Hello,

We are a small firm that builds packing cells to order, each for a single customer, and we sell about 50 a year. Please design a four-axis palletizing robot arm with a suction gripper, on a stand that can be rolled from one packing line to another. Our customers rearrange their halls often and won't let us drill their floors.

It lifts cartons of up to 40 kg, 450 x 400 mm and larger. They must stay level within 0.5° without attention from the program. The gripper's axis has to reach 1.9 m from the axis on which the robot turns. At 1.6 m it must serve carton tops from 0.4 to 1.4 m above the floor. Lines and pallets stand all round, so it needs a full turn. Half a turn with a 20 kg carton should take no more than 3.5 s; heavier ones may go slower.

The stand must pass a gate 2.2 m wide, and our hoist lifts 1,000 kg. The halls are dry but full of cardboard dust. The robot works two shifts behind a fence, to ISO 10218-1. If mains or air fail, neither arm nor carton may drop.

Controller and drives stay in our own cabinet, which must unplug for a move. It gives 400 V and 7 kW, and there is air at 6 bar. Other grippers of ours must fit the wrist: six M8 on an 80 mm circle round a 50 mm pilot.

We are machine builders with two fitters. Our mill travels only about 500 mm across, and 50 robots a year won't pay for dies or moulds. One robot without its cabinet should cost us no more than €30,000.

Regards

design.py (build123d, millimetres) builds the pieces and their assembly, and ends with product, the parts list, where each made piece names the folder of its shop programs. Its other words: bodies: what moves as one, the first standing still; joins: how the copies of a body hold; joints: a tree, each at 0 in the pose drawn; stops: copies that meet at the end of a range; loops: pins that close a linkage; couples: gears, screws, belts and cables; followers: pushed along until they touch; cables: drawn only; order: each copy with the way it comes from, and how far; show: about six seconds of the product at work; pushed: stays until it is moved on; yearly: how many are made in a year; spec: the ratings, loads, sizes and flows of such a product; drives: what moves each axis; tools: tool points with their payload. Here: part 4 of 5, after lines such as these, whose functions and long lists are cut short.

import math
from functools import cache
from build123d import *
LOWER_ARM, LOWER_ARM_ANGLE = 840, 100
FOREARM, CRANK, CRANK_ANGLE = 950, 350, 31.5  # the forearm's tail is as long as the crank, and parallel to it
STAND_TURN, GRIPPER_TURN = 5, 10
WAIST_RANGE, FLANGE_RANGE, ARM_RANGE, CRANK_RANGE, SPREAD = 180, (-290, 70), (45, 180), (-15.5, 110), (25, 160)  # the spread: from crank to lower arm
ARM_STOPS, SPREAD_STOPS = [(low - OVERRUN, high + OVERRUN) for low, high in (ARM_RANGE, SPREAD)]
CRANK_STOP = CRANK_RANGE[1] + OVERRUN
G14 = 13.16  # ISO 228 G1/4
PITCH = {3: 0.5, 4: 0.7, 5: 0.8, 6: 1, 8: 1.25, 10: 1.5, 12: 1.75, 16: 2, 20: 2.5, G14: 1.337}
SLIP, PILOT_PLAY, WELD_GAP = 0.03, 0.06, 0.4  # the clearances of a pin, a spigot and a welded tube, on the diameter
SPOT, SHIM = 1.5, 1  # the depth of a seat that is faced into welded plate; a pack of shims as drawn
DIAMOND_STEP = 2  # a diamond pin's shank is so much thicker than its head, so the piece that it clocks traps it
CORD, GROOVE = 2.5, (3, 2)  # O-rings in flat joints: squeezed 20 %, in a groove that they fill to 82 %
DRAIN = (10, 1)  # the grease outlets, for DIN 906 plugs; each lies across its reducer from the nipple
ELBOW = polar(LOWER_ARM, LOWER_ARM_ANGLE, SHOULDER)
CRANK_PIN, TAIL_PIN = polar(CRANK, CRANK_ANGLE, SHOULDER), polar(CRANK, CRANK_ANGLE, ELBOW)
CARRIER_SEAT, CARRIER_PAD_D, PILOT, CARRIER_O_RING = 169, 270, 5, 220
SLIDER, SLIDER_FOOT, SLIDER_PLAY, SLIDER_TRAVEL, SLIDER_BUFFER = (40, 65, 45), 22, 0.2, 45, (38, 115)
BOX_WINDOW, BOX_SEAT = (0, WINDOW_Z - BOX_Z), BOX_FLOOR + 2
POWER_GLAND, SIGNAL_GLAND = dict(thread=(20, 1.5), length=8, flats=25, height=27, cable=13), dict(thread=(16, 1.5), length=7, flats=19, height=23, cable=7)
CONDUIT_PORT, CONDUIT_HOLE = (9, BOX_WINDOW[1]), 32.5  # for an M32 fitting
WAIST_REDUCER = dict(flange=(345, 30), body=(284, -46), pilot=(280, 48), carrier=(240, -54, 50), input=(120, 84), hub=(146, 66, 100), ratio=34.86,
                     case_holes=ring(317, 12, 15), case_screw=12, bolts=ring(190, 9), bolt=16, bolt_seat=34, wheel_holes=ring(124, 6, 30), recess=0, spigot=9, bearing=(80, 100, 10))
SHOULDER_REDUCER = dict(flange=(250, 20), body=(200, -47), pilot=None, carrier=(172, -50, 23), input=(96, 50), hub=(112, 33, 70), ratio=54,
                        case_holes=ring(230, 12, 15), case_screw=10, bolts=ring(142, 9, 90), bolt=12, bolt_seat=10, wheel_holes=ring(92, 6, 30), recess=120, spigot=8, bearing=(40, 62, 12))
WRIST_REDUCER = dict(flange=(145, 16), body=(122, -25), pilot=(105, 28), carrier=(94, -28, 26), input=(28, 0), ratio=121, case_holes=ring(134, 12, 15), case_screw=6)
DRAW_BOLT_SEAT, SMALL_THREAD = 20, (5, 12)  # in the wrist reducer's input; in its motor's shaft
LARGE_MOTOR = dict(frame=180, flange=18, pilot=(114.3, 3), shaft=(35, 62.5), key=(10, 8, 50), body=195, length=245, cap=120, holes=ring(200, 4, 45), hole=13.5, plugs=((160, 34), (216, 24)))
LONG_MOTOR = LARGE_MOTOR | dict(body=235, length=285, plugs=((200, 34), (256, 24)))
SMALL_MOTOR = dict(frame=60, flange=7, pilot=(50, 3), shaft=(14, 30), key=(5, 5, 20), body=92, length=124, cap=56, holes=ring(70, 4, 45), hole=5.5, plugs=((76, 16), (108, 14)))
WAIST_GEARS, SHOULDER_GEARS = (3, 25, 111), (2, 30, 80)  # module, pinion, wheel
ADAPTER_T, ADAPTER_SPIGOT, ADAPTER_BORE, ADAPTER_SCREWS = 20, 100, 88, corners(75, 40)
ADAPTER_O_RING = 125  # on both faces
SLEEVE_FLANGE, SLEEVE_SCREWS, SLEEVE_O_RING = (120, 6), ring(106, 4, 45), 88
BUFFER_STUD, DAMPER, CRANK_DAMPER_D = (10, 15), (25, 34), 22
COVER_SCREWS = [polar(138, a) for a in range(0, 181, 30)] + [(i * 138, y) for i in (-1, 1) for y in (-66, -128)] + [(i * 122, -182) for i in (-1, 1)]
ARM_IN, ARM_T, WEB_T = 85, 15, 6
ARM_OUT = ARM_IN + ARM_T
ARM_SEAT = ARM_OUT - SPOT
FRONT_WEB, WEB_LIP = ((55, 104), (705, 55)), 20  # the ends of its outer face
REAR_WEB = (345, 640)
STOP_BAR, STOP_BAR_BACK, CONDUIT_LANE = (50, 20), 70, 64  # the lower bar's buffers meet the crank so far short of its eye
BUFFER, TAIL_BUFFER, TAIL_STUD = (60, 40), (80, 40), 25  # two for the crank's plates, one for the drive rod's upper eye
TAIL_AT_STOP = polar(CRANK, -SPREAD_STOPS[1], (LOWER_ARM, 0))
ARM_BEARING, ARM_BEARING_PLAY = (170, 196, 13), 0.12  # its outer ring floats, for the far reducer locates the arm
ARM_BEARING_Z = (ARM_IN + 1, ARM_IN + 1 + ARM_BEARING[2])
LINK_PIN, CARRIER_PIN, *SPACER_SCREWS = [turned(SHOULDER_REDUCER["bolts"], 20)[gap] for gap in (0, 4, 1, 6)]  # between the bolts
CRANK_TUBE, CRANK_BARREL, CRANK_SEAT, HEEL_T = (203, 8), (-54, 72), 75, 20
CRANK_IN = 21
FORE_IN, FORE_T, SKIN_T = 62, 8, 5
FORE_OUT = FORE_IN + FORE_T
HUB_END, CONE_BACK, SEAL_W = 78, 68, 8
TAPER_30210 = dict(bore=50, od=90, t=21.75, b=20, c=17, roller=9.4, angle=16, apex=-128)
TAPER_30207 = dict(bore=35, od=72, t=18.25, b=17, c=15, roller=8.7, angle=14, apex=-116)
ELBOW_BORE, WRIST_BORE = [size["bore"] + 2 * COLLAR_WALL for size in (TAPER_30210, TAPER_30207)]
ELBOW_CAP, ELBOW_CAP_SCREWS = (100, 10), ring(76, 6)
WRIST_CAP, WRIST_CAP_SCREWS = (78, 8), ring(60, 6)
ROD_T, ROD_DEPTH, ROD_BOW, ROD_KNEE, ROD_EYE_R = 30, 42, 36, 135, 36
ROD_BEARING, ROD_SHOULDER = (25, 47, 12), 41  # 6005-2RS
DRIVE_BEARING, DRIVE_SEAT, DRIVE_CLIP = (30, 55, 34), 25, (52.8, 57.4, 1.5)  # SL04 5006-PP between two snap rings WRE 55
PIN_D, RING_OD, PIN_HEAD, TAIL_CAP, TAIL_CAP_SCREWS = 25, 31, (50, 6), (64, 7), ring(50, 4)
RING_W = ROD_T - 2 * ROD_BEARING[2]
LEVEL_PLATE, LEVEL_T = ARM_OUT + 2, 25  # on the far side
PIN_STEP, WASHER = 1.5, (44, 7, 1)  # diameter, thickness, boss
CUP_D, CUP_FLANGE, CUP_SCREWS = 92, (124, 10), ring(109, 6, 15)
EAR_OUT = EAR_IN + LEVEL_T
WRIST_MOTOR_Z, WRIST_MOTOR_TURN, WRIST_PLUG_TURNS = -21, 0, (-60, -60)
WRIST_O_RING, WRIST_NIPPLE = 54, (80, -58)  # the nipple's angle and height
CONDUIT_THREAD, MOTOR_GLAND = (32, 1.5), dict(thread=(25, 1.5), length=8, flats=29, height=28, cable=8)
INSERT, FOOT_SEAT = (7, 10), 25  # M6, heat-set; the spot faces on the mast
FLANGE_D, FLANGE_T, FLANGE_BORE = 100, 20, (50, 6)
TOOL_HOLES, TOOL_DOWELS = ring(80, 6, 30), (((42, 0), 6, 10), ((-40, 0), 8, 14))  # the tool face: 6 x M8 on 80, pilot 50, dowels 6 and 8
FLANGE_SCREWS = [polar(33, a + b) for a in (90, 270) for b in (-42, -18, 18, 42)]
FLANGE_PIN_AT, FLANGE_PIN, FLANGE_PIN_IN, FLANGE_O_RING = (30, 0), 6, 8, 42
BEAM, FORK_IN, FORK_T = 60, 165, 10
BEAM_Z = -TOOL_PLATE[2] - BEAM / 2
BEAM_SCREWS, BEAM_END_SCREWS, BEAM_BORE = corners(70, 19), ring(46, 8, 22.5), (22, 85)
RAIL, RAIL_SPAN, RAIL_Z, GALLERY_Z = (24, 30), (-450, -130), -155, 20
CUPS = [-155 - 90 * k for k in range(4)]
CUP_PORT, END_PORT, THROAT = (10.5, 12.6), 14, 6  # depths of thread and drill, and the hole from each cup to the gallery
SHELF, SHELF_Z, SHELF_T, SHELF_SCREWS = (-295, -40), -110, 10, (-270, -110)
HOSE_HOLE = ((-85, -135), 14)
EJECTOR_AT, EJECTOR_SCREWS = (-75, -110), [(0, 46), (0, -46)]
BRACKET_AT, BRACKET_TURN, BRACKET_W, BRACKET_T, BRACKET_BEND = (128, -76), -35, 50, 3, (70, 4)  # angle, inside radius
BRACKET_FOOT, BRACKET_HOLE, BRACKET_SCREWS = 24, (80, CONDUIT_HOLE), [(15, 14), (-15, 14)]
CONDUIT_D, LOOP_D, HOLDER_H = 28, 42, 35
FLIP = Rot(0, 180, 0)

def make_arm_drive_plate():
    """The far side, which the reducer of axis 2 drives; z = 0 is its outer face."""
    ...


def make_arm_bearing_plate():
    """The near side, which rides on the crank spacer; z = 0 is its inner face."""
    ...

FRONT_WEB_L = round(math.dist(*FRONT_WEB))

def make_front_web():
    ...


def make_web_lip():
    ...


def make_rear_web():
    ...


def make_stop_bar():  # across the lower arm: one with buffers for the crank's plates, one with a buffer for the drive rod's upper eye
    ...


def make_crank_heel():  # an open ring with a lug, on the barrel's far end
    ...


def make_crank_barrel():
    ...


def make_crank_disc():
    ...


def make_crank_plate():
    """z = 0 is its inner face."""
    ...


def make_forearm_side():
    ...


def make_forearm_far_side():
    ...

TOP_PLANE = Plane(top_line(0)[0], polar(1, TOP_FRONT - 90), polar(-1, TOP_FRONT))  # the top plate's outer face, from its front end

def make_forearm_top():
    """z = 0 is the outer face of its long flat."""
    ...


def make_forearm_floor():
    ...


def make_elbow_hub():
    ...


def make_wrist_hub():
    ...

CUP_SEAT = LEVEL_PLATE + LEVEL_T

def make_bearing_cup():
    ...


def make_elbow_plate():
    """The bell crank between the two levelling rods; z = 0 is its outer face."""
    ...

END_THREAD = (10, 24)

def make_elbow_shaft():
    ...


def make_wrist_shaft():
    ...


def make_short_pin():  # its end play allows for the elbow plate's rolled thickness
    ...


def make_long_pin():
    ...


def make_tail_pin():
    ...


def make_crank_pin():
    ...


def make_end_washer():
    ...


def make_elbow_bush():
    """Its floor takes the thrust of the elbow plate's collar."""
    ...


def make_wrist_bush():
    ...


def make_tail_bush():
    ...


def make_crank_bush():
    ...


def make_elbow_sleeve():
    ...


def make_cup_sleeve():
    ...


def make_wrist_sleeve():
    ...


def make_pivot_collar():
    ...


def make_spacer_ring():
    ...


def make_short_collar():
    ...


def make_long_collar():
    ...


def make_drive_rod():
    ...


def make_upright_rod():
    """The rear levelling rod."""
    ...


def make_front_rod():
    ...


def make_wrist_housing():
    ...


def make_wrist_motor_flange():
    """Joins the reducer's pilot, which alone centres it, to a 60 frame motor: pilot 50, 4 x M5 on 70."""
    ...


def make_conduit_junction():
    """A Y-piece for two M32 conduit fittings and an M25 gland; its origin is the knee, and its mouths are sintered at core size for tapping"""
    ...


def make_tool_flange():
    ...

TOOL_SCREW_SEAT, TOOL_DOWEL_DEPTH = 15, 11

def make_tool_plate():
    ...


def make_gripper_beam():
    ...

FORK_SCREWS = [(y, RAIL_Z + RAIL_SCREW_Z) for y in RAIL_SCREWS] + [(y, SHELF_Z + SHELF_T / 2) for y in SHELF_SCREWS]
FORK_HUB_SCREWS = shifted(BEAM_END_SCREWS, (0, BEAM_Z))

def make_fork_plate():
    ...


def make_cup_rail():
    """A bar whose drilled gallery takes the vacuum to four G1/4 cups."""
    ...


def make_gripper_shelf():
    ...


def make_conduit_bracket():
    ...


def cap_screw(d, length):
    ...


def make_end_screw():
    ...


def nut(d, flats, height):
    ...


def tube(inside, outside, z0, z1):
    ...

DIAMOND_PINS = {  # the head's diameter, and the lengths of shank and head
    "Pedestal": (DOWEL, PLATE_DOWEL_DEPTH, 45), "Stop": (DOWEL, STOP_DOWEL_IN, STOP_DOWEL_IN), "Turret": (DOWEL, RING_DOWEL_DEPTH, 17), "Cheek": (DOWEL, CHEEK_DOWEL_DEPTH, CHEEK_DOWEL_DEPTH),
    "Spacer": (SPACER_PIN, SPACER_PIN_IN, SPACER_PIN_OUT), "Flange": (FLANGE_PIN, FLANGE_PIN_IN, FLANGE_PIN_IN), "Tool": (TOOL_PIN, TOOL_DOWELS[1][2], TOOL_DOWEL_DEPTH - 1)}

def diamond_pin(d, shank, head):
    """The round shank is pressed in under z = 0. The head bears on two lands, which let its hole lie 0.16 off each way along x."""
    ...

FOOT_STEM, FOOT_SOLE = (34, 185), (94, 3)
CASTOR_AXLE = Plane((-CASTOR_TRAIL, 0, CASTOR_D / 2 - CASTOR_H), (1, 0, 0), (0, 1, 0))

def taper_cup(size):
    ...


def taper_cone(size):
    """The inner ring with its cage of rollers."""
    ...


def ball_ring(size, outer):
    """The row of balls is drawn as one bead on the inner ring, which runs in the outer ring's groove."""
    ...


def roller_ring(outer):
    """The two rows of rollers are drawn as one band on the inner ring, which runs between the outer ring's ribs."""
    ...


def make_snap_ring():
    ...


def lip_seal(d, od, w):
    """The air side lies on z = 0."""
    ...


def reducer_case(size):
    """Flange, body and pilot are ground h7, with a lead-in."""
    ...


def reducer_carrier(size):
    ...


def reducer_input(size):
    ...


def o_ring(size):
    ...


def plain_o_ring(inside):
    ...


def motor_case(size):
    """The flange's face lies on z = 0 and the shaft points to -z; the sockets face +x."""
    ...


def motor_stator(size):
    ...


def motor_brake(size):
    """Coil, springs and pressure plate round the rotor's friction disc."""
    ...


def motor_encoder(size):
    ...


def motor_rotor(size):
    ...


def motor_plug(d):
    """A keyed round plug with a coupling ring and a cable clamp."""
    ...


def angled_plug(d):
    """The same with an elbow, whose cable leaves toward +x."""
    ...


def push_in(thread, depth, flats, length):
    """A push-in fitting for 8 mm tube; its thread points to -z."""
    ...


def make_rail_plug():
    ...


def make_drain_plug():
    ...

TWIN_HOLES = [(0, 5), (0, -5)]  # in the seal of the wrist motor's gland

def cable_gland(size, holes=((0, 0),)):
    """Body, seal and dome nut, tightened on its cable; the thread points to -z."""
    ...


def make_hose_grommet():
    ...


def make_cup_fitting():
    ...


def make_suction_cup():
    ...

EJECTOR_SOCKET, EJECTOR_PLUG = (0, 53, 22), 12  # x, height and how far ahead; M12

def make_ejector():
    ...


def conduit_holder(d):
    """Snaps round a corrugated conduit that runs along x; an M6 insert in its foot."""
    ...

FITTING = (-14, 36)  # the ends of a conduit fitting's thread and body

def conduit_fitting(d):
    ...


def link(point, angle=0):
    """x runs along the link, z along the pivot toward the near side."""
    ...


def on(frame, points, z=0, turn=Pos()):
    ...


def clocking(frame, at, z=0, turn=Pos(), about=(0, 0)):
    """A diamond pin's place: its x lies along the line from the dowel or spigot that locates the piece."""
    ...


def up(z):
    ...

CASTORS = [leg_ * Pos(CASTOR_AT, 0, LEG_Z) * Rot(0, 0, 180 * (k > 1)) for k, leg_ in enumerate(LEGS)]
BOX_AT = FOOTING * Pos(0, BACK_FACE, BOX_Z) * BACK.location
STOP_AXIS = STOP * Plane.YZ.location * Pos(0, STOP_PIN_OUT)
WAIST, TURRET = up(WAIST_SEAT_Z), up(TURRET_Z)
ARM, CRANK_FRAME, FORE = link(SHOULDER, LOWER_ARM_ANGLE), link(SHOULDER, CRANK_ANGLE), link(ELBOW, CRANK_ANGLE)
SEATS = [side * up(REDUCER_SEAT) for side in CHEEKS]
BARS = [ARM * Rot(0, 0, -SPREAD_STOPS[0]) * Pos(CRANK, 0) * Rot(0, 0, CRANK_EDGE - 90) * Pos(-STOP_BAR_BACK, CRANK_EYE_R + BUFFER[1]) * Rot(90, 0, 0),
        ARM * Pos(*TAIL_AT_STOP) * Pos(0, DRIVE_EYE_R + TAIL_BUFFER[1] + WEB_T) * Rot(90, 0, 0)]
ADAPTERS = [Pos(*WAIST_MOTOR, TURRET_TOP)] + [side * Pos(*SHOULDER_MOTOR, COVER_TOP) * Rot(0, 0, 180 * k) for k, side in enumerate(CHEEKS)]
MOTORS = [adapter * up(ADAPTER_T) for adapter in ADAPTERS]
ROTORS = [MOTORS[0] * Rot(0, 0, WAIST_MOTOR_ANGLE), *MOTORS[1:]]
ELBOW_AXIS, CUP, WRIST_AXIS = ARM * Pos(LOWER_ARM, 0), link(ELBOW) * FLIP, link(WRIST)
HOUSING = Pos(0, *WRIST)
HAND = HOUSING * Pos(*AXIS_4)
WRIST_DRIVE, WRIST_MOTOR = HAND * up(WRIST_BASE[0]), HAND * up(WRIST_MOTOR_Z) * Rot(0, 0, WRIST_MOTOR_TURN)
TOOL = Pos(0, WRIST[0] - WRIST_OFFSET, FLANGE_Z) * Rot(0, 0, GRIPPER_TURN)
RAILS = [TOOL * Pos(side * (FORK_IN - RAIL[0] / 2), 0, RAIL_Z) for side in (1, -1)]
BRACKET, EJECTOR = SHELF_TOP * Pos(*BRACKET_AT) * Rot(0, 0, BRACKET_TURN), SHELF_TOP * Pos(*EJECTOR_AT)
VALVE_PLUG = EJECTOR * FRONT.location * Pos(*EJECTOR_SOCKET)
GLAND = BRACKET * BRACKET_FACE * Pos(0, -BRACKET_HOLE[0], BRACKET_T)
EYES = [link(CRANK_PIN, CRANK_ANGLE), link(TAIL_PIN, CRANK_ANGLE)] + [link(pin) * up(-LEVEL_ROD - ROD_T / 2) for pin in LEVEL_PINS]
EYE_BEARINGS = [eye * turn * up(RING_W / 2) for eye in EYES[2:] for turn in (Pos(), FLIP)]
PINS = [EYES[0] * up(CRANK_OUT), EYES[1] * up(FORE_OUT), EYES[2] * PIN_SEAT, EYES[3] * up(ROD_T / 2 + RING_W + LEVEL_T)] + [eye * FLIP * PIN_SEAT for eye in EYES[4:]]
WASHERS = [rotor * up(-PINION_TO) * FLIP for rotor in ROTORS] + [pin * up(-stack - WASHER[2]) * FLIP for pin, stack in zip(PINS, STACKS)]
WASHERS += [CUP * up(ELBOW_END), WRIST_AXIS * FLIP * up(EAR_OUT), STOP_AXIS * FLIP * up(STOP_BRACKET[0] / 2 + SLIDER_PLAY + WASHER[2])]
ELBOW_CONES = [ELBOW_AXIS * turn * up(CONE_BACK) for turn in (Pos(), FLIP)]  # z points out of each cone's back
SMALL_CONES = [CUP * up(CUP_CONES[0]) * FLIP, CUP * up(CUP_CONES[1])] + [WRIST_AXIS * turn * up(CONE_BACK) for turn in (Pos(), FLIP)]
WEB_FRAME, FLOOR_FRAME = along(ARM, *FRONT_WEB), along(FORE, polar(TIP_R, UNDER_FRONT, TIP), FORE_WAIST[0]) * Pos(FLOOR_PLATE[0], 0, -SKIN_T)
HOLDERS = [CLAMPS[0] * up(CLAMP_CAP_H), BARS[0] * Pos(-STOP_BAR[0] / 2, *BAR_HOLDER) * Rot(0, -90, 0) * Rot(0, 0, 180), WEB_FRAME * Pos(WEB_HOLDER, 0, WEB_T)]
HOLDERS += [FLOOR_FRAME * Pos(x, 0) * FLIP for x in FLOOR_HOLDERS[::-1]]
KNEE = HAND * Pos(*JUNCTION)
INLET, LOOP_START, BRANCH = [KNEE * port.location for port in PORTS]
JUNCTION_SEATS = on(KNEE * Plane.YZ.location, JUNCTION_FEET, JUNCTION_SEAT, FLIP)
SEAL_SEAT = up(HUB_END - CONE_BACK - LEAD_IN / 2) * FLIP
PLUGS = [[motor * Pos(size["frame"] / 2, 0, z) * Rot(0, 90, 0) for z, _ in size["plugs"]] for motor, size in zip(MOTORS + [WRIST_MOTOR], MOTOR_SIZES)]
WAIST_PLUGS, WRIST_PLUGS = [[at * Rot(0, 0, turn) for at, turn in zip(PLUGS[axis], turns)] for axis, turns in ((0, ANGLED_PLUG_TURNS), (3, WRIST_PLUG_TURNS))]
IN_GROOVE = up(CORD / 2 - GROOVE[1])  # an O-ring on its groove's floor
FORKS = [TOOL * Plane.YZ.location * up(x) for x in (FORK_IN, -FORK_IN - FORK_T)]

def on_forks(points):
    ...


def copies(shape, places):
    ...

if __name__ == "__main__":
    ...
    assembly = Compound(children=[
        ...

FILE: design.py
        *copies(cap_screw(10, 25), [p for adapter in ADAPTERS for p in on(adapter, ADAPTER_SCREWS, ADAPTER_T - 11)]),  # Motor flange screw
        MOTORS[0] * motor_case(LONG_MOTOR),  # Waist motor case-1
        MOTORS[0] * motor_stator(LONG_MOTOR),  # Waist motor stator-1
        MOTORS[0] * motor_brake(LONG_MOTOR),  # Waist motor brake-1
        MOTORS[0] * motor_encoder(LONG_MOTOR),  # Waist motor encoder-1
        ROTORS[0] * motor_rotor(LONG_MOTOR),  # Waist motor rotor-1
        *copies(motor_case(LARGE_MOTOR), MOTORS[1:]),  # Shoulder motor case
        *copies(motor_stator(LARGE_MOTOR), MOTORS[1:]),  # Shoulder motor stator
        *copies(motor_brake(LARGE_MOTOR), MOTORS[1:]),  # Shoulder motor brake
        *copies(motor_encoder(LARGE_MOTOR), MOTORS[1:]),  # Shoulder motor encoder
        *copies(motor_rotor(LARGE_MOTOR), ROTORS[1:]),  # Shoulder motor rotor
        *copies(cap_screw(12, 35), [p for motor in MOTORS for p in on(motor, LARGE_MOTOR["holes"], LARGE_MOTOR["flange"])]),  # Motor screw
        WAIST_PLUGS[0] * angled_plug(LONG_MOTOR["plugs"][0][1]),  # Waist power plug-1
        WAIST_PLUGS[1] * angled_plug(LONG_MOTOR["plugs"][1][1]),  # Waist encoder plug-1
        *copies(motor_plug(LARGE_MOTOR["plugs"][0][1]), [power for power, _ in PLUGS[1:3]]),  # Power plug
        *copies(motor_plug(LARGE_MOTOR["plugs"][1][1]), [encoder for _, encoder in PLUGS[1:3]]),  # Encoder plug
        # lower arm and crank
        ARM * up(-ARM_OUT) * make_arm_drive_plate(),  # Arm drive plate-1
        ARM * up(ARM_IN) * make_arm_bearing_plate(),  # Arm bearing plate-1
        WEB_FRAME * make_front_web(),  # Front web-1
        WEB_FRAME * Pos(FRONT_WEB_L - WEB_LIP, 0, -WEB_T) * make_web_lip(),  # Web lip-1
        BARS[1] * Pos(REAR_WEB[0] - TAIL_AT_STOP[0], 0) * make_rear_web(),  # Rear web-1
        *copies(make_stop_bar(), BARS),  # Stop bar
        ARM * up(ARM_BEARING_Z[0]) * ball_ring(ARM_BEARING, outer=True),  # Arm bearing outer ring-1
        ARM * up(ARM_BEARING_Z[0]) * ball_ring(ARM_BEARING, outer=False),  # Arm bearing inner ring-1
        CRANK_FRAME * make_crank_barrel(),  # Crank barrel-1
        CRANK_FRAME * make_crank_disc(),  # Crank disc-1
        CRANK_FRAME * up(CRANK_BARREL[0] - HEEL_T) * make_crank_heel(),  # Crank heel-1
        *copies(make_crank_plate(), [CRANK_FRAME * Rot(turn, 0, 0) * up(CRANK_IN) for turn in (0, 180)]),  # Crank plate
        # forearm and its two pivots
        FORE * up(FORE_IN) * make_forearm_side(),  # Forearm side-1
        FORE * up(-FORE_OUT) * make_forearm_far_side(),  # Forearm far side-1
        FORE * TOP_PLANE.location * make_forearm_top(),  # Forearm top-1
        FLOOR_FRAME * make_forearm_floor(),  # Forearm floor-1
        FORE * make_elbow_hub(),  # Elbow hub-1
        WRIST_AXIS * make_wrist_hub(),  # Wrist hub-1
        ELBOW_AXIS * up(ARM_SEAT) * make_elbow_shaft(),  # Elbow shaft-1
        ELBOW_AXIS * up(ARM_SEAT + ELBOW_CAP[1]) * make_drain_plug(),  # Elbow cap plug-1
        *copies(cap_screw(8, 20), on(ELBOW_AXIS, ELBOW_CAP_SCREWS, ARM_SEAT + ELBOW_CAP[1] - 4)),  # Elbow cap screw
        *copies(taper_cup(TAPER_30210), [at * up(-TAPER_30210["t"]) for at in ELBOW_CONES]),  # Elbow bearing outer ring
        *copies(taper_cone(TAPER_30210), [at * up(-TAPER_30210["t"]) for at in ELBOW_CONES]),  # Elbow bearing inner ring
        ELBOW_AXIS * up(-ARM_OUT) * make_elbow_bush(),  # Elbow bush-1
        *copies(lip_seal(ELBOW_BORE, TAPER_30210["od"], SEAL_W), [at * SEAL_SEAT for at in ELBOW_CONES]),  # Elbow seal
        ELBOW_AXIS * up(TAPER_30210["b"] - CONE_BACK) * make_elbow_sleeve(),  # Elbow sleeve-1
        ELBOW_CONES[0] * up(-TAPER_30210["b"]) * tube(TAPER_30210["bore"], 62, -SHIM, 0),  # Elbow shim-1
        CUP * make_bearing_cup(),  # Bearing cup-1
        link(ELBOW) * up(-CUP_SEAT) * make_elbow_plate(),  # Elbow plate-1
        *copies(cap_screw(6, 20), on(CUP, CUP_SCREWS, CUP_SEAT + CUP_FLANGE[1])),  # Cup screw
        *copies(taper_cup(TAPER_30207), [at * up(-TAPER_30207["t"]) for at in SMALL_CONES]),  # Pivot bearing outer ring
        *copies(taper_cone(TAPER_30207), [at * up(-TAPER_30207["t"]) for at in SMALL_CONES]),  # Pivot bearing inner ring
        *copies(make_pivot_collar(), SMALL_CONES[:2]),  # Pivot collar
        SMALL_CONES[1] * up(-TAPER_30207["b"]) * FLIP * make_cup_sleeve(),  # Cup sleeve-1
        *copies(tube(TAPER_30207["bore"], WRIST_BORE, -SHIM, 0), [at * up(-TAPER_30207["b"]) for at in SMALL_CONES[::2]]),  # Pivot shim
        SMALL_CONES[3] * make_wrist_bush(),  # Wrist bush-1
        *copies(lip_seal(WRIST_BORE, TAPER_30207["od"], SEAL_W), [at * SEAL_SEAT for at in SMALL_CONES]),  # Pivot seal
        WRIST_AXIS * up(TAPER_30207["b"] - CONE_BACK) * make_wrist_sleeve(),  # Wrist sleeve-1
        WRIST_AXIS * up(EAR_OUT) * make_wrist_shaft(),  # Wrist shaft-1
        *copies(cap_screw(6, 16), on(WRIST_AXIS, WRIST_CAP_SCREWS, EAR_OUT + WRIST_CAP[1] - 3)),  # Wrist cap screw
        # rods and pins
        link(TAIL_PIN, LOWER_ARM_ANGLE + 180) * up(-ROD_T / 2) * make_drive_rod(),  # Drive rod-1
        *copies(roller_ring(outer=True), EYES[:2]),  # Drive bearing outer ring
        *copies(roller_ring(outer=False), EYES[:2]),  # Drive bearing inner ring
        *copies(make_snap_ring(), [eye * turn * up(DRIVE_SEAT / 2) for eye in EYES[:2] for turn in (Pos(), FLIP)]),  # Snap ring
        EYES[3] * Rot(0, 0, LOWER_ARM_ANGLE + 180) * up(-ROD_T / 2) * make_upright_rod(),  # Upright rod-1
        EYES[5] * Rot(0, 0, CRANK_ANGLE) * up(-ROD_T / 2) * make_front_rod(),  # Front rod-1
        *copies(tube(RING_OD + 1.4, ROD_BEARING[1], 0, ROD_BEARING[2]), EYE_BEARINGS),  # Rod bearing outer ring
        *copies(tube(ROD_BEARING[0], RING_OD + 1, 0, ROD_BEARING[2]), EYE_BEARINGS),  # Rod bearing inner ring
        *copies(make_spacer_ring(), [eye * up(-RING_W / 2) for eye in EYES[2:]]),  # Spacer ring
        *copies(make_short_collar(), [eye * up(ROD_T / 2) for eye in EYES[3:5]]),  # Short collar
        *copies(make_long_collar(), [at * up(ROD_T / 2) for at in (EYES[2] * FLIP, EYES[5])]),  # Long collar
        *copies(make_long_pin(), [PINS[2], PINS[5]]),  # Long pin
        *copies(make_short_pin(), PINS[3:5]),  # Short pin
        PINS[0] * make_crank_pin(),  # Crank pin-1
        PINS[1] * make_tail_pin(),  # Tail pin-1
        *copies(cap_screw(5, 12), [p for pin in PINS[:2] for p in on(pin, TAIL_CAP_SCREWS, TAIL_CAP[1] - 2.5)]),  # Pin cap screw
        EYES[0] * FLIP * up(DRIVE_BEARING[2] / 2) * make_crank_bush(),  # Crank bush-1
        EYES[1] * FLIP * up(DRIVE_BEARING[2] / 2) * make_tail_bush(),  # Tail bush-1
        *copies(make_end_washer(), WASHERS),  # End washer
        *copies(make_end_screw(), [at * up(WASHER[1]) for at in WASHERS]),  # End screw
        # wrist and axis 4
        HOUSING * make_wrist_housing(),  # Wrist housing-1
        HAND * make_wrist_motor_flange(),  # Wrist motor flange-1
        WRIST_DRIVE * reducer_case(WRIST_REDUCER),  # Wrist reducer case-1
        WRIST_DRIVE * Rot(0, 0, GRIPPER_TURN) * reducer_carrier(WRIST_REDUCER),  # Wrist reducer carrier-1
        WRIST_DRIVE * reducer_input(WRIST_REDUCER),  # Wrist reducer input-1
        WRIST_DRIVE * o_ring(WRIST_REDUCER),  # Wrist reducer O-ring-1
        WRIST_MOTOR * IN_GROOVE * plain_o_ring(WRIST_O_RING),  # Wrist motor O-ring-1
        *copies(cap_screw(6, 35), on(WRIST_DRIVE, WRIST_REDUCER["case_holes"], 0, FLIP)),  # Wrist case screw
        WRIST_MOTOR * motor_case(SMALL_MOTOR),  # Wrist motor case-1
        WRIST_MOTOR * motor_stator(SMALL_MOTOR),  # Wrist motor stator-1
        WRIST_MOTOR * motor_brake(SMALL_MOTOR),  # Wrist motor brake-1
        WRIST_MOTOR * motor_encoder(SMALL_MOTOR),  # Wrist motor encoder-1
        HAND * up(WRIST_MOTOR_Z) * motor_rotor(SMALL_MOTOR),  # Wrist motor rotor-1
        WRIST_DRIVE * up(DRAW_BOLT_SEAT) * FLIP * cap_screw(5, 50),  # Draw bolt-1
        *copies(cap_screw(5, 16), on(WRIST_MOTOR, SMALL_MOTOR["holes"], SMALL_MOTOR["flange"])),  # Wrist motor screw
        WRIST_PLUGS[0] * angled_plug(SMALL_MOTOR["plugs"][0][1]),  # Wrist power plug-1
        WRIST_PLUGS[1] * angled_plug(SMALL_MOTOR["plugs"][1][1]),  # Wrist encoder plug-1
        TOOL * make_tool_flange(),  # Tool flange-1
        TOOL * up(FLANGE_T) * IN_GROOVE * plain_o_ring(FLANGE_O_RING),  # Tool flange O-ring-1
        clocking(TOOL, FLANGE_PIN_AT, FLANGE_T, FLIP) * diamond_pin(*DIAMOND_PINS["Flange"]),  # Flange diamond pin-1
        *copies(cap_screw(6, 20), on(TOOL, FLANGE_SCREWS, 8, FLIP)),  # Tool flange screw
        # gripper
        TOOL * make_tool_plate(),  # Tool plate-1
        clocking(TOOL, TOOL_DOWELS[1][0], 0, FLIP) * diamond_pin(*DIAMOND_PINS["Tool"]),  # Tool diamond pin-1
        *copies(cap_screw(8, 30), on(TOOL, TOOL_HOLES, -TOOL_SCREW_SEAT, FLIP)),  # Tool plate screw
        TOOL * up(BEAM_Z) * make_gripper_beam(),  # Gripper beam-1
        *copies(cap_screw(8, 70), on(TOOL, BEAM_SCREWS, BEAM_Z + 9 - BEAM / 2, FLIP)),  # Beam screw
        *copies(make_fork_plate(), FORKS),  # Fork plate
        *copies(cap_screw(5, 20), on_forks(FORK_SCREWS)),  # Fork screw
        *copies(cap_screw(6, 20), on_forks(FORK_HUB_SCREWS)),  # Fork hub screw
        FORKS[0] * Pos(*HOSE_HOLE[0]) * make_hose_grommet(),  # Hose grommet-1
        *copies(make_cup_rail(), RAILS),  # Cup rail
        *copies(make_cup_fitting(), [rail * Pos(0, y) for rail in RAILS for y in CUPS]),  # Cup fitting
        *copies(tube(4, THROAT, -12, 0), [rail * Pos(0, y, 6) for rail in RAILS for y in CUPS]),  # Flow valve
        *copies(make_suction_cup(), [rail * Pos(0, y) for rail in RAILS for y in CUPS]),  # Suction cup
        *copies(make_rail_plug(), [rail * Pos(0, RAIL_SPAN[0], GALLERY_Z) * Rot(90, 0, 0) for rail in RAILS]),  # Rail plug
        *copies(push_in(G14, 9, 17, 18), [rail * Pos(0, RAIL_SPAN[1], GALLERY_Z) * Rot(-90, 0, 0) for rail in RAILS]),  # Rail fitting
        TOOL * up(SHELF_Z) * make_gripper_shelf(),  # Gripper shelf-1
        EJECTOR * make_ejector(),  # Ejector-1
        VALVE_PLUG * motor_plug(EJECTOR_PLUG),  # Ejector plug-1
        BRACKET * make_conduit_bracket(),  # Conduit bracket-1

        *copies(cap_screw(5, 16), on(EJECTOR, EJECTOR_SCREWS, 6)),  # Ejector screw
        *copies(cap_screw(5, 12), on(BRACKET, BRACKET_SCREWS, BRACKET_T)),  # Bracket screw
        # conduit
        *copies(conduit_holder(CONDUIT_D), HOLDERS),  # Conduit holder
        *copies(cap_screw(6, 16), [HOLDERS[k] * up(-t) * FLIP for k, t in ((0, WEB_T), (2, WEB_T), (3, SKIN_T), (4, SKIN_T))]),  # Holder screw
        HOLDERS[1] * up(-STOP_BAR[0]) * FLIP * cap_screw(6, 60),  # Bar holder screw-1
        KNEE * make_conduit_junction(),  # Conduit junction-1
        *copies(tube(6, INSERT[0], -INSERT[1], 0), JUNCTION_SEATS),  # Junction insert
        *copies(cap_screw(6, 35), [seat * up(LEVEL_T) for seat in JUNCTION_SEATS]),  # Junction screw
        INLET * conduit_fitting(CONDUIT_D),  # Wrist conduit fitting-1
        BRANCH * cable_gland(MOTOR_GLAND, TWIN_HOLES),  # Wrist motor gland-1
        LOOP_START * conduit_fitting(LOOP_D),  # Loop fitting-1
        GLAND * conduit_fitting(LOOP_D),  # Conduit fitting-1
        *copies(nut(32, 36, 4), [GLAND * up(-BRACKET_T) * FLIP, BOX_AT * Pos(*CONDUIT_PORT, BOX_SEAT)]),  # Conduit nut
    ])


# ---- The product
def c(name, *numbers):
    return [f"{name}-{n}" for n in numbers or (1,)]


def many(name, count, first=1):
    return c(name, *range(first, first + count))


def one(*names, n=1):
    return [f"{name}-{n}" for name in names]


def spot(frame, *point):
    return [round(v, 3) for v in (frame * Pos(*point)).position]


def heading(frame, *way):
    return [round(v, 5) for v in ((frame * Pos(*way)).position - frame.position).normalized()]


def thread(d, start, end, male=False, pitch=None):
    return {"male": male, "d": d, "pitch": pitch or PITCH[d], "from": list(start), "to": list(end)}


def threads(d, z0, z1, at=((0, 0),), **how):
    return [thread(d, (x, y, z0), (x, y, z1), **how) for x, y in at]


def bought(name, finish, material=None, grams=None, **more):
    return {"bought": name, "finish": finish, **({"material": material, "grams": grams} if material else {}), **more}


S235, S355, C45, CRMO, GEAR_STEEL = "mild steel S235", "structural steel S355", "steel C45", "alloy steel 42CrMo4", "case-hardening steel 16MnCr5"
IRON, CAST_ALU, ALU = "cast iron", "aluminium A356", "aluminium 6061-T6"
WHITE, BLACK, BLACKENED = "white paint", "black paint", "blackened steel"
MADE = {
    (S235, BLACK): ["Long leg", "Short leg", "Leg cap", "Foot pad", "Tip pad", "Stand plate", "Sole plate"],
    (IRON, WHITE): ["Pedestal", "Turret base"],
    ("ductile iron", WHITE): ["Crank cheek", "Arm cheek"],  # EN-GJS-500-7: they take the blows of the crash dampers
    (CAST_ALU, WHITE): ["Terminal box", "Gear cover", "Wrist housing"],
    (S355, WHITE): ["Arm drive plate", "Arm bearing plate", "Front web", "Web lip", "Rear web", "Stop bar", "Crank barrel", "Crank disc", "Crank heel", "Crank plate",
                    "Forearm side", "Forearm far side", "Forearm top", "Forearm floor", "Elbow hub", "Wrist hub", "Stop bracket"],
    (S355, BLACKENED): ["Waist ring", "Cable sleeve"],
    (S235, WHITE): ["Connector plate", "Battery hatch"],
    ("steel DC01", WHITE): ["Conduit bracket"],
    (GEAR_STEEL, "steel"): ["Waist pinion", "Shoulder pinion"],
    (CRMO, "steel"): ["Waist wheel", "Shoulder wheel"],
    (CRMO, BLACKENED): ["Elbow shaft", "Wrist shaft", "Tail pin"],
    (CRMO, "zinc steel"): ["Long pin", "Short pin", "Crank pin", "Stop pin"],
    (C45, BLACKENED): ["Arm spacer", "Crank spacer", "Crank collar", "Bearing cup", "Elbow sleeve", "Cup sleeve", "Wrist sleeve", "Spacer ring", "Long collar",
                       "Short collar", "Tail bush", "Crank bush", "Stop slider"],
    (C45, "ground steel"): ["Elbow bush", "Wrist bush", "Pivot collar"],
    (C45, "zinc steel"): ["Tool flange", "End washer"],
    (ALU, WHITE): ["Drive rod", "Upright rod", "Front rod", "Elbow plate", "Wrist motor flange", "Fork plate"],
    (ALU, BLACK): ["Motor flange", "Gripper beam", "Name plate"],
    (ALU, "aluminium"): ["Tool plate", "Gripper shelf"],
    ("aluminium 6063-T6", "aluminium"): ["Cup rail"],
    ("PA12", "black plastic"): ["Sleeve liner", "Cable saddle", "Cable clamp", "Conduit junction"],
    ("rubber EPDM", "black rubber"): ["Box gasket"],
    ("FR4", "green"): ["Battery board"],
}
# Screws are of class 10.9 from M8 up and 8.8 below, the tool flange's 12.9. All go in with medium thread locker, which also seals those in the turret's roof;
# the faces of the shoulder reducers' carriers and spacers take flange sealant. Neither is drawn or listed as a join
CAP_SCREWS = {
    "M16x200": ["Pedestal screw"], "M16x110": ["Waist carrier screw"], "M12x160": ["Crank screw"], "M12x130": ["Arm screw"], "M12x60": ["Turret screw"],
    "M12x45": ["Waist case screw"], "M12x40": ["Cheek screw"], "M12x35": ["Motor screw", "Stop bracket screw"], "M10x30": ["Shoulder case screw"], "M10x25": ["Motor flange screw"],
    "M8x70": ["Beam screw"], "M8x55": ["Spacer screw"], "M8x30": ["Tool plate screw"], "M8x25": ["Cover screw"], "M8x20": ["Wheel screw", "Elbow cap screw"],
    "M6x60": ["Cable clamp screw", "Bar holder screw"], "M6x35": ["Wrist case screw", "Junction screw"], "M6x20": ["Box screw", "Cup screw", "Tool flange screw", "Fork hub screw"],
    "M6x16": ["Sleeve screw", "Wrist cap screw", "Holder screw"], "M6x12": ["Earth screw"], "M5x50": ["Draw bolt"], "M5x20": ["Fork screw"],
    "M5x16": ["Wrist motor screw", "Ejector screw", "Connector plate screw", "Hatch screw"], "M5x12": ["Pin cap screw", "Bracket screw"], "M4x16": ["Earth bar screw"], "M4x8": ["Socket screw", "Name plate screw"],
}
RV_WAIST = "hollow cycloidal reducer 200C with centre gear, 34.86 to 1, 1960 N m"
RV_SHOULDER = "cycloidal reducer 160 frame with centre gear, 54 to 1, 1600 N m"
RV_WRIST = "cycloidal reducer 20E with input shaft, 121 to 1, 167 N m"
LONG_SERVO = "AC servo motor 180 frame, 400 V 4.5 kW, 21.5 N m, 2000 rpm, with shaft seal, 24 V 20 N m brake, thermal protector and 17-bit absolute encoder"
SERVO = "AC servo motor 180 frame, 400 V 3 kW, 14.3 N m, 2000 rpm, with shaft seal, 24 V 20 N m brake, thermal protector and 17-bit absolute encoder"
SMALL_SERVO = "AC servo motor 60 frame, 400 V 600 W, 1.91 N m, 3000 rpm, with shaft seal, 24 V 2 N m brake, thermal protector and 17-bit absolute encoder"
FOOT = "levelling foot M20 x 150, steel base 100 with bonded anti-slip pad, 2000 kg"
CASTOR = "heavy swivel castor, top plate 100 x 85, 100 x 36 cast nylon, 500 kg"
CUP_NAME = "vacuum suction cup 80 mm, flat, nitrile, G1/4 male with self-closing flow valve, 170 N at 60 % vacuum"
BEARINGS = {  # the grams of outer and inner ring
    "Arm": ("thin section bearing 170 x 196 x 13, radial, sealed, 25 kN", 260, 370),
    "Waist gear": ("ball bearing 6816-2RS, 80 x 100 x 10", 65, 85), "Shoulder gear": ("ball bearing 6908-2RS, 40 x 62 x 12", 50, 62),
    "Elbow": ("taper roller bearing 30210, 50 x 90 x 21.75", 178, 362), "Pivot": ("taper roller bearing 30207, 35 x 72 x 18.25", 106, 214),
    "Drive": ("sealed double-row cylindrical roller bearing SL04 5006-PP, 30 x 55 x 34, 70 kN static", 140, 210),
}


def gland_thread(size):
    return threads(size["thread"][0], 0, -size["length"], male=True, pitch=size["thread"][1])


def hub_threads(size):
    return threads(8, size["hub"][1], size["carrier"][2] + 1, size["wheel_holes"])


MOTOR_PARTS = {"case": (BLACK, "aluminium"), "stator": ("copper", "copper and electrical steel"), "brake": ("steel", "steel"), "encoder": ("green plastic", "plastic"), "rotor": ("steel", "steel")}


def servo(place, name, grams, size=LARGE_MOTOR, screw=END_THREAD):
    shaft_end = {"threads": threads(screw[0], -size["shaft"][1], screw[1] - size["shaft"][1])}
    return {f"{place} motor {part}": bought(name, *look, g, **(shaft_end if part == "rotor" else {})) for (part, look), g in zip(MOTOR_PARTS.items(), grams)}


PIECES = {name: {"folder": name.lower().replace(" ", "_"), "material": material, "finish": finish} for (material, finish), names in MADE.items() for name in names}
PIECES |= {name: bought(f"ISO4762 {size}", "zinc steel") for size, names in CAP_SCREWS.items() for name in names}
PIECES |= {f"{place} bearing {part} ring": bought(name, "ground steel", "bearing steel 100Cr6", g) for place, (name, *grams) in BEARINGS.items() for part, g in zip(("outer", "inner"), grams)}
PIECES |= {
    "End screw": bought("ISO10642 M10x25", "zinc steel"), "Earth nut": {"bought": "ISO4032 M6"}, "Castor bolt": {"bought": "ISO4017 M8x25"}, "Board screw": {"bought": "ISO7045 M3x6"},
    "Foot nut": {"bought": "ISO4032 M20"}, "Standoff": {"bought": "STANDOFF M3x10"}, "Waist case washer": {"bought": "ISO7089 M12"},
    "Pedestal dowel": {"bought": "ISO2338 12x60"}, "Turret dowel": {"bought": "ISO2338 12x30"}, "Cheek dowel": {"bought": "ISO2338 12x24"}, "Stop dowel": {"bought": "ISO2338 12x24"},
    **{f"{place} diamond pin": bought(f"hardened locating pin, diamond head {d - PILOT_PLAY:g} x {head}, press shank {d + DIAMOND_STEP} p6 x {shank}", "ground steel", "steel", grams)
       for (place, (d, shank, head)), grams in zip(DIAMOND_PINS.items(), (41, 20, 24, 20, 13, 4, 7))},
    "Junction insert": {"bought": "INSERT M6x10"},
    "Rod bearing outer ring": {"bought": "BEARING 6005"}, "Rod bearing inner ring": {"bought": "BEARING 6005"},
    **{f"{name} O-ring": {"bought": f"ORING {inside}x{CORD}"}
       for name, inside in (("Carrier", CARRIER_O_RING), ("Sleeve", SLEEVE_O_RING), ("Motor", ADAPTER_O_RING), ("Wrist motor", WRIST_O_RING), ("Tool flange", FLANGE_O_RING))},
    "Turret O-ring": bought("endless round cord 2.5, 1265 long, nbr", "black rubber", "rubber NBR", 8), "Cover O-ring": bought("endless round cord 2.5, 975 long, nbr", "black rubber", "rubber NBR", 6),
    "Levelling foot": bought(FOOT, "chrome", "steel", 1200, threads=threads(20, *FOOT_STEM, male=True)), "Foot sole": bought(FOOT, "black rubber", "rubber NBR", 25),
    "Castor plate": bought(CASTOR, "zinc steel", "steel", 450), "Castor fork": bought(CASTOR, "zinc steel", "steel", 480), "Castor wheel": bought(CASTOR, "dark grey plastic", "PA6", 380),
    "Power socket": bought("heavy-duty connector 16B, keyed bulkhead housing, 500 V, 9 poles of 40 A, 12 of 10 A and PE", "grey paint", "aluminium", 260),
    "Signal socket": bought("heavy-duty connector 16B, keyed bulkhead housing, 40 poles of 10 A", "grey paint", "aluminium", 260),
    "Power gland": bought("nylon screw gland M20x1.5 without lock nut, cable 7 to 13", "light grey plastic", "PA6", 13, threads=gland_thread(POWER_GLAND)),
    "Signal gland": bought("nylon screw gland M16x1.5 without lock nut, cable 4.5 to 10", "light grey plastic", "PA6", 6, threads=gland_thread(SIGNAL_GLAND)),
    "Wrist motor gland": bought("nylon screw gland M25x1.5 without lock nut, with a two-hole seal for cables of 6.5 to 8", "black plastic", "PA6", 18, threads=gland_thread(MOTOR_GLAND)),
    "Earth bar": bought("brass earth terminal bar 88 x 9 x 12, eight screw ways for 0.75 to 6 mm2", "brass", "brass", 70),
    "Earth ring": bought("insulated crimp lug, ring M6, 4 to 6 mm2", "tin", "copper", 2),
    "Earth washer": bought("toothed lock washer DIN 6798 A 6.4", "zinc steel", "spring steel", 0.3),
    "Air inlet": bought("push-in bulkhead fitting M16x1, 8 mm tube, 10 bar", "nickel", "brass", 38, threads=threads(16, 0, -20, male=True, pitch=1)),
    "Air inlet nut": bought("hex lock nut M16x1, 19 across flats, 2.5 high", "nickel", "brass", 2.5, threads=threads(16, 0, 2.5, pitch=1)),
    "Sleeve seal": bought("rotary shaft seal 80 x 100 x 10, type A, nbr", "black rubber", "rubber NBR", 50),
    "Elbow seal": bought("rotary shaft seal 60 x 90 x 8, type A, nbr", "black rubber", "rubber NBR", 55),
    "Pivot seal": bought("rotary shaft seal 45 x 72 x 8, type A, nbr", "black rubber", "rubber NBR", 40),
    "Waist reducer case": bought(RV_WAIST, "steel", "steel", 18000), "Waist reducer carrier": bought(RV_WAIST, "steel", "steel", 32000),
    "Waist reducer input": bought(RV_WAIST, "steel", "steel", 4000, threads=hub_threads(WAIST_REDUCER)),
    "Waist reducer O-ring": bought(RV_WAIST, "black rubber", "rubber NBR", 8),
    "Shoulder reducer case": bought(RV_SHOULDER, "steel", "steel", 7500),
    "Shoulder reducer carrier": bought(RV_SHOULDER, "steel", "steel", 11500, threads=threads(8, SHOULDER_REDUCER["carrier"][1], SHOULDER_REDUCER["carrier"][1] + 16, SPACER_SCREWS)),
    "Shoulder reducer input": bought(RV_SHOULDER, "steel", "steel", 2000, threads=hub_threads(SHOULDER_REDUCER)),
    "Shoulder reducer O-ring": bought(RV_SHOULDER, "black rubber", "rubber NBR", 6),
    "Wrist reducer case": bought(RV_WRIST, WHITE, "steel", 2000), "Wrist reducer input": bought(RV_WRIST, "steel", "steel", 350),
    "Wrist reducer O-ring": bought(RV_WRIST, "black rubber", "rubber NBR", 3),
    "Wrist reducer carrier": bought(RV_WRIST, "steel", "steel", 2400, threads=threads(6, WRIST_REDUCER["carrier"][1], WRIST_REDUCER["carrier"][1] + 12, FLANGE_SCREWS)),
    **servo("Waist", LONG_SERVO, (5000, 9500, 3000, 250, 7000)), **servo("Shoulder", SERVO, (4500, 7000, 3000, 250, 5500)),
    **servo("Wrist", SMALL_SERVO, (450, 650, 300, 50, 500), SMALL_MOTOR, SMALL_THREAD),
    "Power plug": bought("keyed circular plug size 22, power and brake, 500 V 35 A", BLACK, "aluminium", 90),
    "Encoder plug": bought("keyed circular plug size 16, 10 pins, shielded", BLACK, "aluminium", 40),
    "Waist power plug": bought("keyed circular plug size 22, angled, power and brake, 500 V 35 A", BLACK, "aluminium", 125),
    "Waist encoder plug": bought("keyed circular plug size 16, angled, 10 pins, shielded", BLACK, "aluminium", 48),
    "Wrist power plug": bought("keyed circular plug M17, angled, power and brake, 630 V 9 A", "black plastic", "plastic", 24),
    "Wrist encoder plug": bought("keyed circular plug M12, angled, 8 pins, shielded", "black plastic", "plastic", 14),
    "Ejector plug": bought("keyed circular plug M12, 5 pins, 60 V 4 A", "black plastic", "plastic", 10),
    "Snap ring": bought("snap ring WRE 55, circlip for a groove 52.8 x 1.5", BLACKENED, "spring steel", 4.5, flexible=True),
    "Elbow shim": bought("shim rings 50 x 62, steel, DIN 988, chosen to suit from 0.1 to 1", "steel", "steel", 8.3),
    "Pivot shim": bought("shim rings 35 x 45, steel, DIN 988, chosen to suit from 0.1 to 1", "steel", "steel", 4.9),
    "Cable clamp washer": bought("wide washer 6.4 x 16 x 1.5", "zinc steel", "steel", 2),
    "Sole shim": bought("machine levelling shims 50 x 50 for M16, chosen to suit from 0.05 to 1", "steel", "stainless steel", 18),
    "Crank buffer": bought("polyurethane stop buffer 75 x 50, M12 stud", "black rubber", "polyurethane", 330, threads=threads(12, 0, -18, male=True)),
    "Stop buffer": bought("polyurethane stop buffer 60 x 40 with bonded steel face, M10 stud, 20 kN at 14 mm, 135 J", "black rubber", "polyurethane", 250, threads=threads(BUFFER_STUD[0], 0, -BUFFER_STUD[1], male=True)),
    "Tail buffer": bought("cellular polyurethane stop buffer 80 x 40 with bonded steel face, M10 stud, 22 kN at 20 mm, 210 J", "black rubber", "polyurethane", 330, threads=threads(BUFFER_STUD[0], 0, -TAIL_STUD, male=True)),
    "Slider buffer": bought("single-use crash damper 38 x 115 for a 25 guide rod, folding aluminium tube, 15 kN over 80 mm, 1200 J", "aluminium", "aluminium", 68),
    "Crash damper": bought("single-use crash damper 25 x 34, folding steel tube, M10 stud, 30 kN over 20 mm, 600 J", "zinc steel", "steel", 70, threads=threads(BUFFER_STUD[0], 0, -BUFFER_STUD[1], male=True)),
    "Crank damper": bought("single-use crash damper 22 x 34, folding steel tube, M10 stud, 22 kN over 20 mm, 440 J", "zinc steel", "steel", 55, threads=threads(BUFFER_STUD[0], 0, -BUFFER_STUD[1], male=True)),
    "Grease nipple": bought("straight cone-head lubricator M6", "zinc steel", "steel", 2.5, threads=threads(6, 0, -5.5, male=True)),
    **{name: bought("taper screw plug DIN906 M10x1, steel, hexagon socket 5", finish, "steel", 3.9, threads=threads(DRAIN[0], 0, -8, male=True, pitch=DRAIN[1]))
       for name, finish in (("Drain plug", "zinc steel"), ("Elbow cap plug", "zinc steel"), ("Outlet plug", BLACKENED))},
    "Outlet fitting": bought("push-in lubrication connector M10x1 taper, 8 mm tube", "nickel", "brass", 16, threads=threads(DRAIN[0], 0, -8, male=True, pitch=DRAIN[1])),
    "Hose grommet": bought("long rubber grommet for a 14 mm hole in a 10 mm wall, bore 7", "black rubber", "rubber NBR", 2.5, flexible=True),
    "Cup fitting": bought(CUP_NAME, "nickel", "brass", 25, threads=threads(G14, 0, 9.5, male=True)), "Flow valve": bought(CUP_NAME, "brass", "brass", 2),
    "Suction cup": bought(CUP_NAME, "black rubber", "nitrile rubber", 28, flexible=True),
    "Rail plug": bought("hex socket port plug G1/4 with bonded seal", "zinc steel", "steel", 14, threads=threads(G14, 0, -10, male=True)),
    "Rail fitting": bought("straight tube connector G1/4 with seal, for 8 mm tube, vacuum to 10 bar", "nickel", "brass", 20, threads=threads(G14, 0, -9, male=True)),
    "Ejector": bought("compact vacuum ejector 6 bar, 190 l/min, with normally open suction valve and normally shut blow-off valve, 24 V 2 W each, non-return valve, vacuum switch and M12 socket",
                      "black plastic", "plastic", 420),
    **{name: bought(f"conduit fitting M32x1.5 for {d} mm corrugated conduit", finish, "PA6", grams, threads=threads(CONDUIT_THREAD[0], 0, FITTING[0], male=True, pitch=CONDUIT_THREAD[1]))
       for name, d, finish, grams in (("Conduit fitting", LOOP_D, "light grey plastic", 45), ("Loop fitting", LOOP_D, "black plastic", 45),
                                      ("Box conduit fitting", CONDUIT_D, "black plastic", 30), ("Wrist conduit fitting", CONDUIT_D, "black plastic", 30))},
    "Conduit holder": bought("conduit holder for 28 mm corrugated conduit, M6 insert", "black plastic", "PA6", 18, threads=threads(6, 0, 12)),
    "Conduit nut": bought("hex lock nut M32x1.5, 36 across flats, 4 high", "nickel", "brass", 12, threads=threads(32, 0, 4, pitch=1.5)),
}

# Case, stator, brake, encoder and rotor of the motors of waist, crank, lower arm and flange
SERVOS = [[f"{place} motor {part}-{n}" for part in MOTOR_PARTS] for place, n in (("Waist", 1), ("Shoulder", 1), ("Shoulder", 2), ("Wrist", 1))]
SERVO_PLUGS = [one("Waist power plug", "Waist encoder plug"), *[one("Power plug", "Encoder plug", n=n) for n in (1, 2)], one("Wrist power plug", "Wrist encoder plug")]


def end(n):
    return one("End washer", "End screw", n=n)


def eye_inner(n):
    """What the pin clamps in one of the four eyes of the levelling rods."""
    return c("Rod bearing inner ring", 2 * n - 1, 2 * n) + c("Spacer ring", n)


def pin_pair(place, n=1):
    return one(f"{place} dowel", f"{place} diamond pin", n=n)


def rings(place, n=1):
    return one(f"{place} bearing outer ring", f"{place} bearing inner ring", n=n)


LEDGE_COPIES = ["Crash damper-1", "Crank damper-1", "Crash damper-2"]  # arm forward, crank, arm back
SPREAD_COPIES = many("Stop buffer", 2) + c("Tail buffer")
BODIES = {
    "stand": [],
    **{f"castor {n}": c("Castor fork", n) for n in range(1, 5)},
    **{f"castor wheel {n}": c("Castor wheel", n) for n in range(1, 5)},
    "stop slider": c("Stop slider"),
    "turret": one("Waist reducer case", "Waist reducer O-ring", "Waist ring", "Turret base", "Cable sleeve", "Sleeve liner", "Name plate", "Crank buffer", "Crank cheek", "Arm cheek")
    + one("Turret O-ring", "Sleeve O-ring", "Waist gear bearing inner ring", "Conduit holder", "Holder screw", "Long pin", "Long collar") + many("Motor O-ring", 6) + many("Waist case washer", 12)
    + many("Waist case screw", 12) + many("Turret screw", 10) + many("Sleeve screw", 4) + many("Cable clamp washer", 4) + many("Cable clamp screw", 4) + many("Grease nipple", 3) + LEDGE_COPIES
    + one("Turret dowel", "Turret diamond pin") + many("Cheek screw", 8) + many("Shoulder case screw", 24) + many("Cover screw", 2 * len(COVER_SCREWS)) + many("Motor flange screw", 12) + many("Motor screw", 12)
    + [copy for name in ("Cheek dowel", "Cheek diamond pin", "Name plate screw", "Cable saddle", "Cable clamp", "Shoulder reducer case", "Shoulder reducer O-ring", "Shoulder gear bearing inner ring",
                         "Gear cover", "Cover O-ring", "Drain plug") for copy in many(name, 2)]
    + [copy for n in (1, 2, 3) for copy in SERVOS[n - 1][:4] + SERVO_PLUGS[n - 1] + c("Motor flange", n)] + end(6) + eye_inner(1),
    "waist gear": one("Waist reducer input", "Waist wheel", "Waist gear bearing outer ring") + many("Wheel screw", 6),
    "waist rotor": one("Waist motor rotor", "Waist pinion") + end(1),
    "crank gear": one("Shoulder reducer input", "Shoulder wheel", "Shoulder gear bearing outer ring") + many("Wheel screw", 6, 7),
    "crank rotor": one("Shoulder motor rotor", "Shoulder pinion") + end(2),
    "arm gear": one("Shoulder reducer input", "Shoulder wheel", "Shoulder gear bearing outer ring", n=2) + many("Wheel screw", 6, 13),
    "arm rotor": one("Shoulder motor rotor", "Shoulder pinion", n=2) + end(3),
    "lower arm": one("Arm drive plate", "Arm bearing plate", "Front web", "Web lip", "Rear web", "Arm bearing outer ring", "Arm spacer", "Bar holder screw")
    + many("Stop bar", 2) + SPREAD_COPIES + c("Shoulder reducer carrier", 2) + many("Arm screw", 9) + many("Spacer diamond pin", 2, 3) + many("Spacer screw", 2, 3)
    + one("Elbow shaft", "Elbow cap plug", "Elbow sleeve", "Elbow shim", "Elbow bush", "Cup sleeve", "Pivot shim") + many("Elbow cap screw", 6) + many("Elbow bearing inner ring", 2)
    + many("Pivot bearing inner ring", 2) + many("Pivot collar", 2) + end(10) + c("Conduit holder", 2, 3) + c("Holder screw", 2),
    "crank": one("Crank barrel", "Crank disc", "Crank heel", "Crank spacer", "Crank collar", "Arm bearing inner ring", "Shoulder reducer carrier") + many("Crank plate", 2)
    + many("Crank screw", 9) + many("Spacer diamond pin", 2) + many("Spacer screw", 2) + one("Crank pin", "Crank bush", "Drive bearing inner ring") + many("Pin cap screw", 4) + end(4),
    "drive rod": c("Drive rod") + many("Drive bearing outer ring", 2) + many("Snap ring", 4),
    "rear rod": c("Upright rod") + many("Rod bearing outer ring", 4),
    "front rod": c("Front rod") + many("Rod bearing outer ring", 4, 5),
    "forearm": one("Forearm side", "Forearm far side", "Forearm top", "Forearm floor", "Elbow hub", "Wrist hub", "Tail pin", "Tail bush") + many("Elbow bearing outer ring", 2) + many("Elbow seal", 2)
    + c("Pivot bearing outer ring", 3, 4) + c("Pivot seal", 3, 4) + c("Drive bearing inner ring", 2) + many("Pin cap screw", 4, 5) + end(5) + c("Conduit holder", 4, 5) + c("Holder screw", 3, 4),
    "elbow plate": one("Elbow plate", "Bearing cup") + many("Cup screw", 6) + many("Pivot bearing outer ring", 2) + many("Pivot seal", 2) + many("Short pin", 2)
    + end(7) + end(8) + eye_inner(2) + eye_inner(3) + many("Short collar", 2),
    "wrist": one("Wrist housing", "Wrist shaft", "Wrist sleeve", "Wrist bush", "Wrist motor flange", "Wrist reducer case") + SERVOS[3][:4] + SERVO_PLUGS[3]
    + one("Conduit junction", "Wrist conduit fitting", "Wrist motor gland", "Loop fitting") + many("Junction insert", 2) + many("Junction screw", 2)
    + one("Wrist reducer O-ring", "Wrist motor O-ring") + c("Grease nipple", 4) + many("Wrist cap screw", 6) + many("Wrist case screw", 12) + many("Wrist motor screw", 4)
    + c("Pivot bearing inner ring", 3, 4) + one("Pivot shim", "Long pin", "Long collar", n=2) + end(9) + end(11) + eye_inner(4),
    "wrist rotor": one("Wrist motor rotor", "Wrist reducer input", "Draw bolt"),
    "gripper": one("Wrist reducer carrier", "Tool flange", "Tool flange O-ring", "Flange diamond pin", "Tool plate", "Tool diamond pin", "Gripper beam", "Gripper shelf", "Ejector", "Ejector plug") + c("Drain plug", 3)
    + one("Conduit bracket", "Conduit fitting", "Conduit nut", "Hose grommet") + many("Tool plate screw", 6) + many("Beam screw", 4) + many("Fork hub screw", 16)
    + [copy for name in ("Tool flange screw", "Fork screw", "Cup fitting", "Flow valve", "Suction cup") for copy in many(name, 8)]
    + [copy for name in ("Fork plate", "Cup rail", "Rail plug", "Rail fitting", "Ejector screw", "Bracket screw") for copy in many(name, 2)],
}


def joined(how, firsts, seconds):
    return [[a, b, how] for a in firsts for b in seconds]


LEG_OF = ["Long leg-1", "Short leg-1", "Long leg-1", "Short leg-2"]
ARM_SIDES = one("Arm drive plate", "Arm bearing plate")
JOINS = [
    # MAG fillet and butt welds, whose beads are not drawn
    *joined("weld", many("Short leg", 2), c("Long leg")), *joined("weld", c("Stand plate"), c("Long leg") + many("Short leg", 2)),
    *[[f"{name}-{n}", leg_, "weld"] for name in ("Leg cap", "Foot pad", "Tip pad") for n, leg_ in enumerate(LEG_OF, 1)],
    *joined("weld", one("Front web", "Web lip", "Rear web") + many("Stop bar", 2), ARM_SIDES), ["Web lip-1", "Front web-1", "weld"], ["Stop bar-2", "Rear web-1", "weld"],
    *joined("weld", one("Crank disc", "Crank heel") + many("Crank plate", 2), c("Crank barrel")),
    *joined("weld", one("Forearm top", "Forearm floor", "Elbow hub", "Wrist hub"), one("Forearm side", "Forearm far side")),
    # Dowels bottom in blind holes, and each pressed bearing ring is shut in by a shoulder, a collar, snap rings or its mate.
    *joined("press", pin_pair("Pedestal"), c("Stand plate")), *joined("press", pin_pair("Turret"), c("Waist ring")),
    *joined("press", pin_pair("Cheek") + pin_pair("Cheek", 2), c("Turret base")), *joined("press", c("Tool diamond pin"), c("Tool flange")),
    *joined("press", many("Spacer diamond pin", 2), c("Crank spacer")), *joined("press", many("Spacer diamond pin", 2, 3), c("Arm spacer")),
    *joined("press", c("Flange diamond pin"), c("Wrist reducer carrier")),
    *joined("press", pin_pair("Stop"), c("Stop bracket")), *joined("press", many("Slider buffer", 2), c("Stop pin")), *joined("press", many("Junction insert", 2), c("Conduit junction")),
    *joined("press", many("Standoff", 4), c("Battery hatch")), *joined("press", c("Sleeve seal"), c("Pedestal")),
    *joined("press", c("Arm bearing inner ring"), c("Crank spacer")), *joined("press", many("Drive bearing outer ring", 2), c("Drive rod")),
    *[[*one(f"{place} gear bearing outer ring", f"{place} wheel", n=n), "press"] for place, n in (("Waist", 1), ("Shoulder", 1), ("Shoulder", 2))],
    *joined("press", many("Elbow bearing outer ring", 2) + many("Elbow seal", 2), c("Elbow hub")),
    *joined("press", many("Pivot bearing outer ring", 2) + many("Pivot seal", 2), c("Bearing cup")),
    *joined("press", many("Pivot bearing outer ring", 2, 3) + many("Pivot seal", 2, 3), c("Wrist hub")),
    *[j for k, name in enumerate(one("Upright rod", "Front rod")) for j in joined("press", many("Rod bearing outer ring", 4, 4 * k + 1), [name])],
    *joined("snap", c("Hose grommet"), c("Fork plate")), *joined("glue", c("Sleeve liner"), c("Cable sleeve")),
    *[j for plugs, motor in zip(SERVO_PLUGS, SERVOS) for j in joined("press", plugs, motor[:1])], ["Ejector plug-1", "Ejector-1", "press"],
]

X, Y, Z = [1, 0, 0], [0, 1, 0], [0, 0, 1]


def minus(way):
    return [-v for v in way]


def hinge(name, parent, child, frame, axis=X, **more):
    return {"name": name, "type": "hinge", "on": parent, "moves": child, "at": spot(frame), "axis": axis, **more}


JOINTS = [
    hinge("waist", "stand", "turret", WAIST, Z, range=[STAND_TURN - WAIST_RANGE, STAND_TURN + WAIST_RANGE]),
    {"name": "stop slider", "type": "slide", "on": "stand", "moves": "stop slider", "at": spot(STOP_AXIS), "axis": heading(STOP_AXIS, *Z), "range": [-SLIDER_TRAVEL, SLIDER_TRAVEL]},
    hinge("shoulder", "turret", "lower arm", ARM, range=[a - LOWER_ARM_ANGLE for a in ARM_RANGE], after={"crank": 20 - CRANK_ANGLE}),
    hinge("crank", "turret", "crank", CRANK_FRAME, range=[a - CRANK_ANGLE for a in CRANK_RANGE], after={"shoulder": 140 - LOWER_ARM_ANGLE}),
    # The flange has a whole turn, most of it clockwise from above: that way the loop trails its fitting and winds round the wrist.
    hinge("flange", "wrist", "gripper", WRIST_DRIVE, Z, range=[a - GRIPPER_TURN for a in FLANGE_RANGE]),
    hinge("elbow", "lower arm", "forearm", FORE), hinge("wrist pivot", "forearm", "wrist", WRIST_AXIS), hinge("elbow plate", "lower arm", "elbow plate", CUP * up(CUP_SEAT)),
    hinge("drive rod", "crank", "drive rod", EYES[0]), hinge("rear rod", "turret", "rear rod", EYES[2]), hinge("front rod", "elbow plate", "front rod", EYES[4]),
    hinge("waist gear", "turret", "waist gear", WAIST, Z), hinge("waist rotor", "turret", "waist rotor", MOTORS[0], Z),
    *[hinge(f"{name} {part}", "turret", f"{name} {part}", frame) for name, seat, motor in zip(("crank", "arm"), SEATS, MOTORS[1:]) for part, frame in (("gear", seat), ("rotor", motor))],
    hinge("wrist rotor", "wrist", "wrist rotor", WRIST_MOTOR, Z),
    *[hinge(f"castor {n}", "stand", f"castor {n}", castor * up(-15), Z) for n, castor in enumerate(CASTORS, 1)],
    *[hinge(f"castor wheel {n}", f"castor {n}", f"castor wheel {n}", castor * CASTOR_AXLE.location, heading(castor, *Y)) for n, castor in enumerate(CASTORS, 1)],
]
# An overrun at full speed with 40 kg, links, wheel and rotor together; a damper that has been crushed is changed.
#   Waist: 540 J. If the drive pushes on with its 6.5 kN, the damper's 15 kN, or 4500 N m, stop it in 64 mm of 80.
#   Shoulder: 138 J. Weight and drive push on with 19 kN, and the damper's 30 kN stop it in 12 mm of 20. Crank: 125 J and 11 kN, against 22 kN: 12 mm of 20.
#   The reducers take less than their own peaks, 4900 N m at the waist and 4000 at the shoulder.
STOPS = [{"joint": joint, "at": at, "between": pair} for joint, at, pair in (
    ("stop slider", SLIDER_TRAVEL, ["Stop slider-1", "Slider buffer-1"]), ("stop slider", -SLIDER_TRAVEL, ["Stop slider-1", "Slider buffer-2"]),
    ("shoulder", ARM_STOPS[0] - LOWER_ARM_ANGLE, ["Arm drive plate-1", "Crash damper-2"]), ("shoulder", ARM_STOPS[1] - LOWER_ARM_ANGLE, ["Arm drive plate-1", "Crash damper-1"]),
    ("crank", CRANK_STOP - CRANK_ANGLE, ["Crank heel-1", "Crank damper-1"]))]
WAIST_STAGE, SHOULDER_STAGE = WAIST_GEARS[2] / WAIST_GEARS[1], SHOULDER_GEARS[2] / SHOULDER_GEARS[1]
COUPLES = [
    {"follows": "waist gear", "drive": "waist", "ratio": WAIST_REDUCER["ratio"], "between": one("Waist reducer input", "Waist reducer carrier"), "unit": True},
    {"follows": "waist rotor", "drive": "waist gear", "ratio": -WAIST_STAGE, "between": one("Waist pinion", "Waist wheel")},
    *[{"follows": f"{name} gear", "drive": joint, "ratio": -SHOULDER_REDUCER["ratio"], "between": one("Shoulder reducer input", "Shoulder reducer carrier", n=n), "unit": True}
      for n, name, joint in ((1, "crank", "crank"), (2, "arm", "shoulder"))],
    *[{"follows": f"{name} rotor", "drive": f"{name} gear", "ratio": -SHOULDER_STAGE, "between": one("Shoulder pinion", "Shoulder wheel", n=n)} for n, name in ((1, "crank"), (2, "arm"))],
    {"follows": "wrist rotor", "drive": "flange", "ratio": WRIST_REDUCER["ratio"], "between": one("Wrist reducer input", "Wrist reducer carrier"), "unit": True},
]
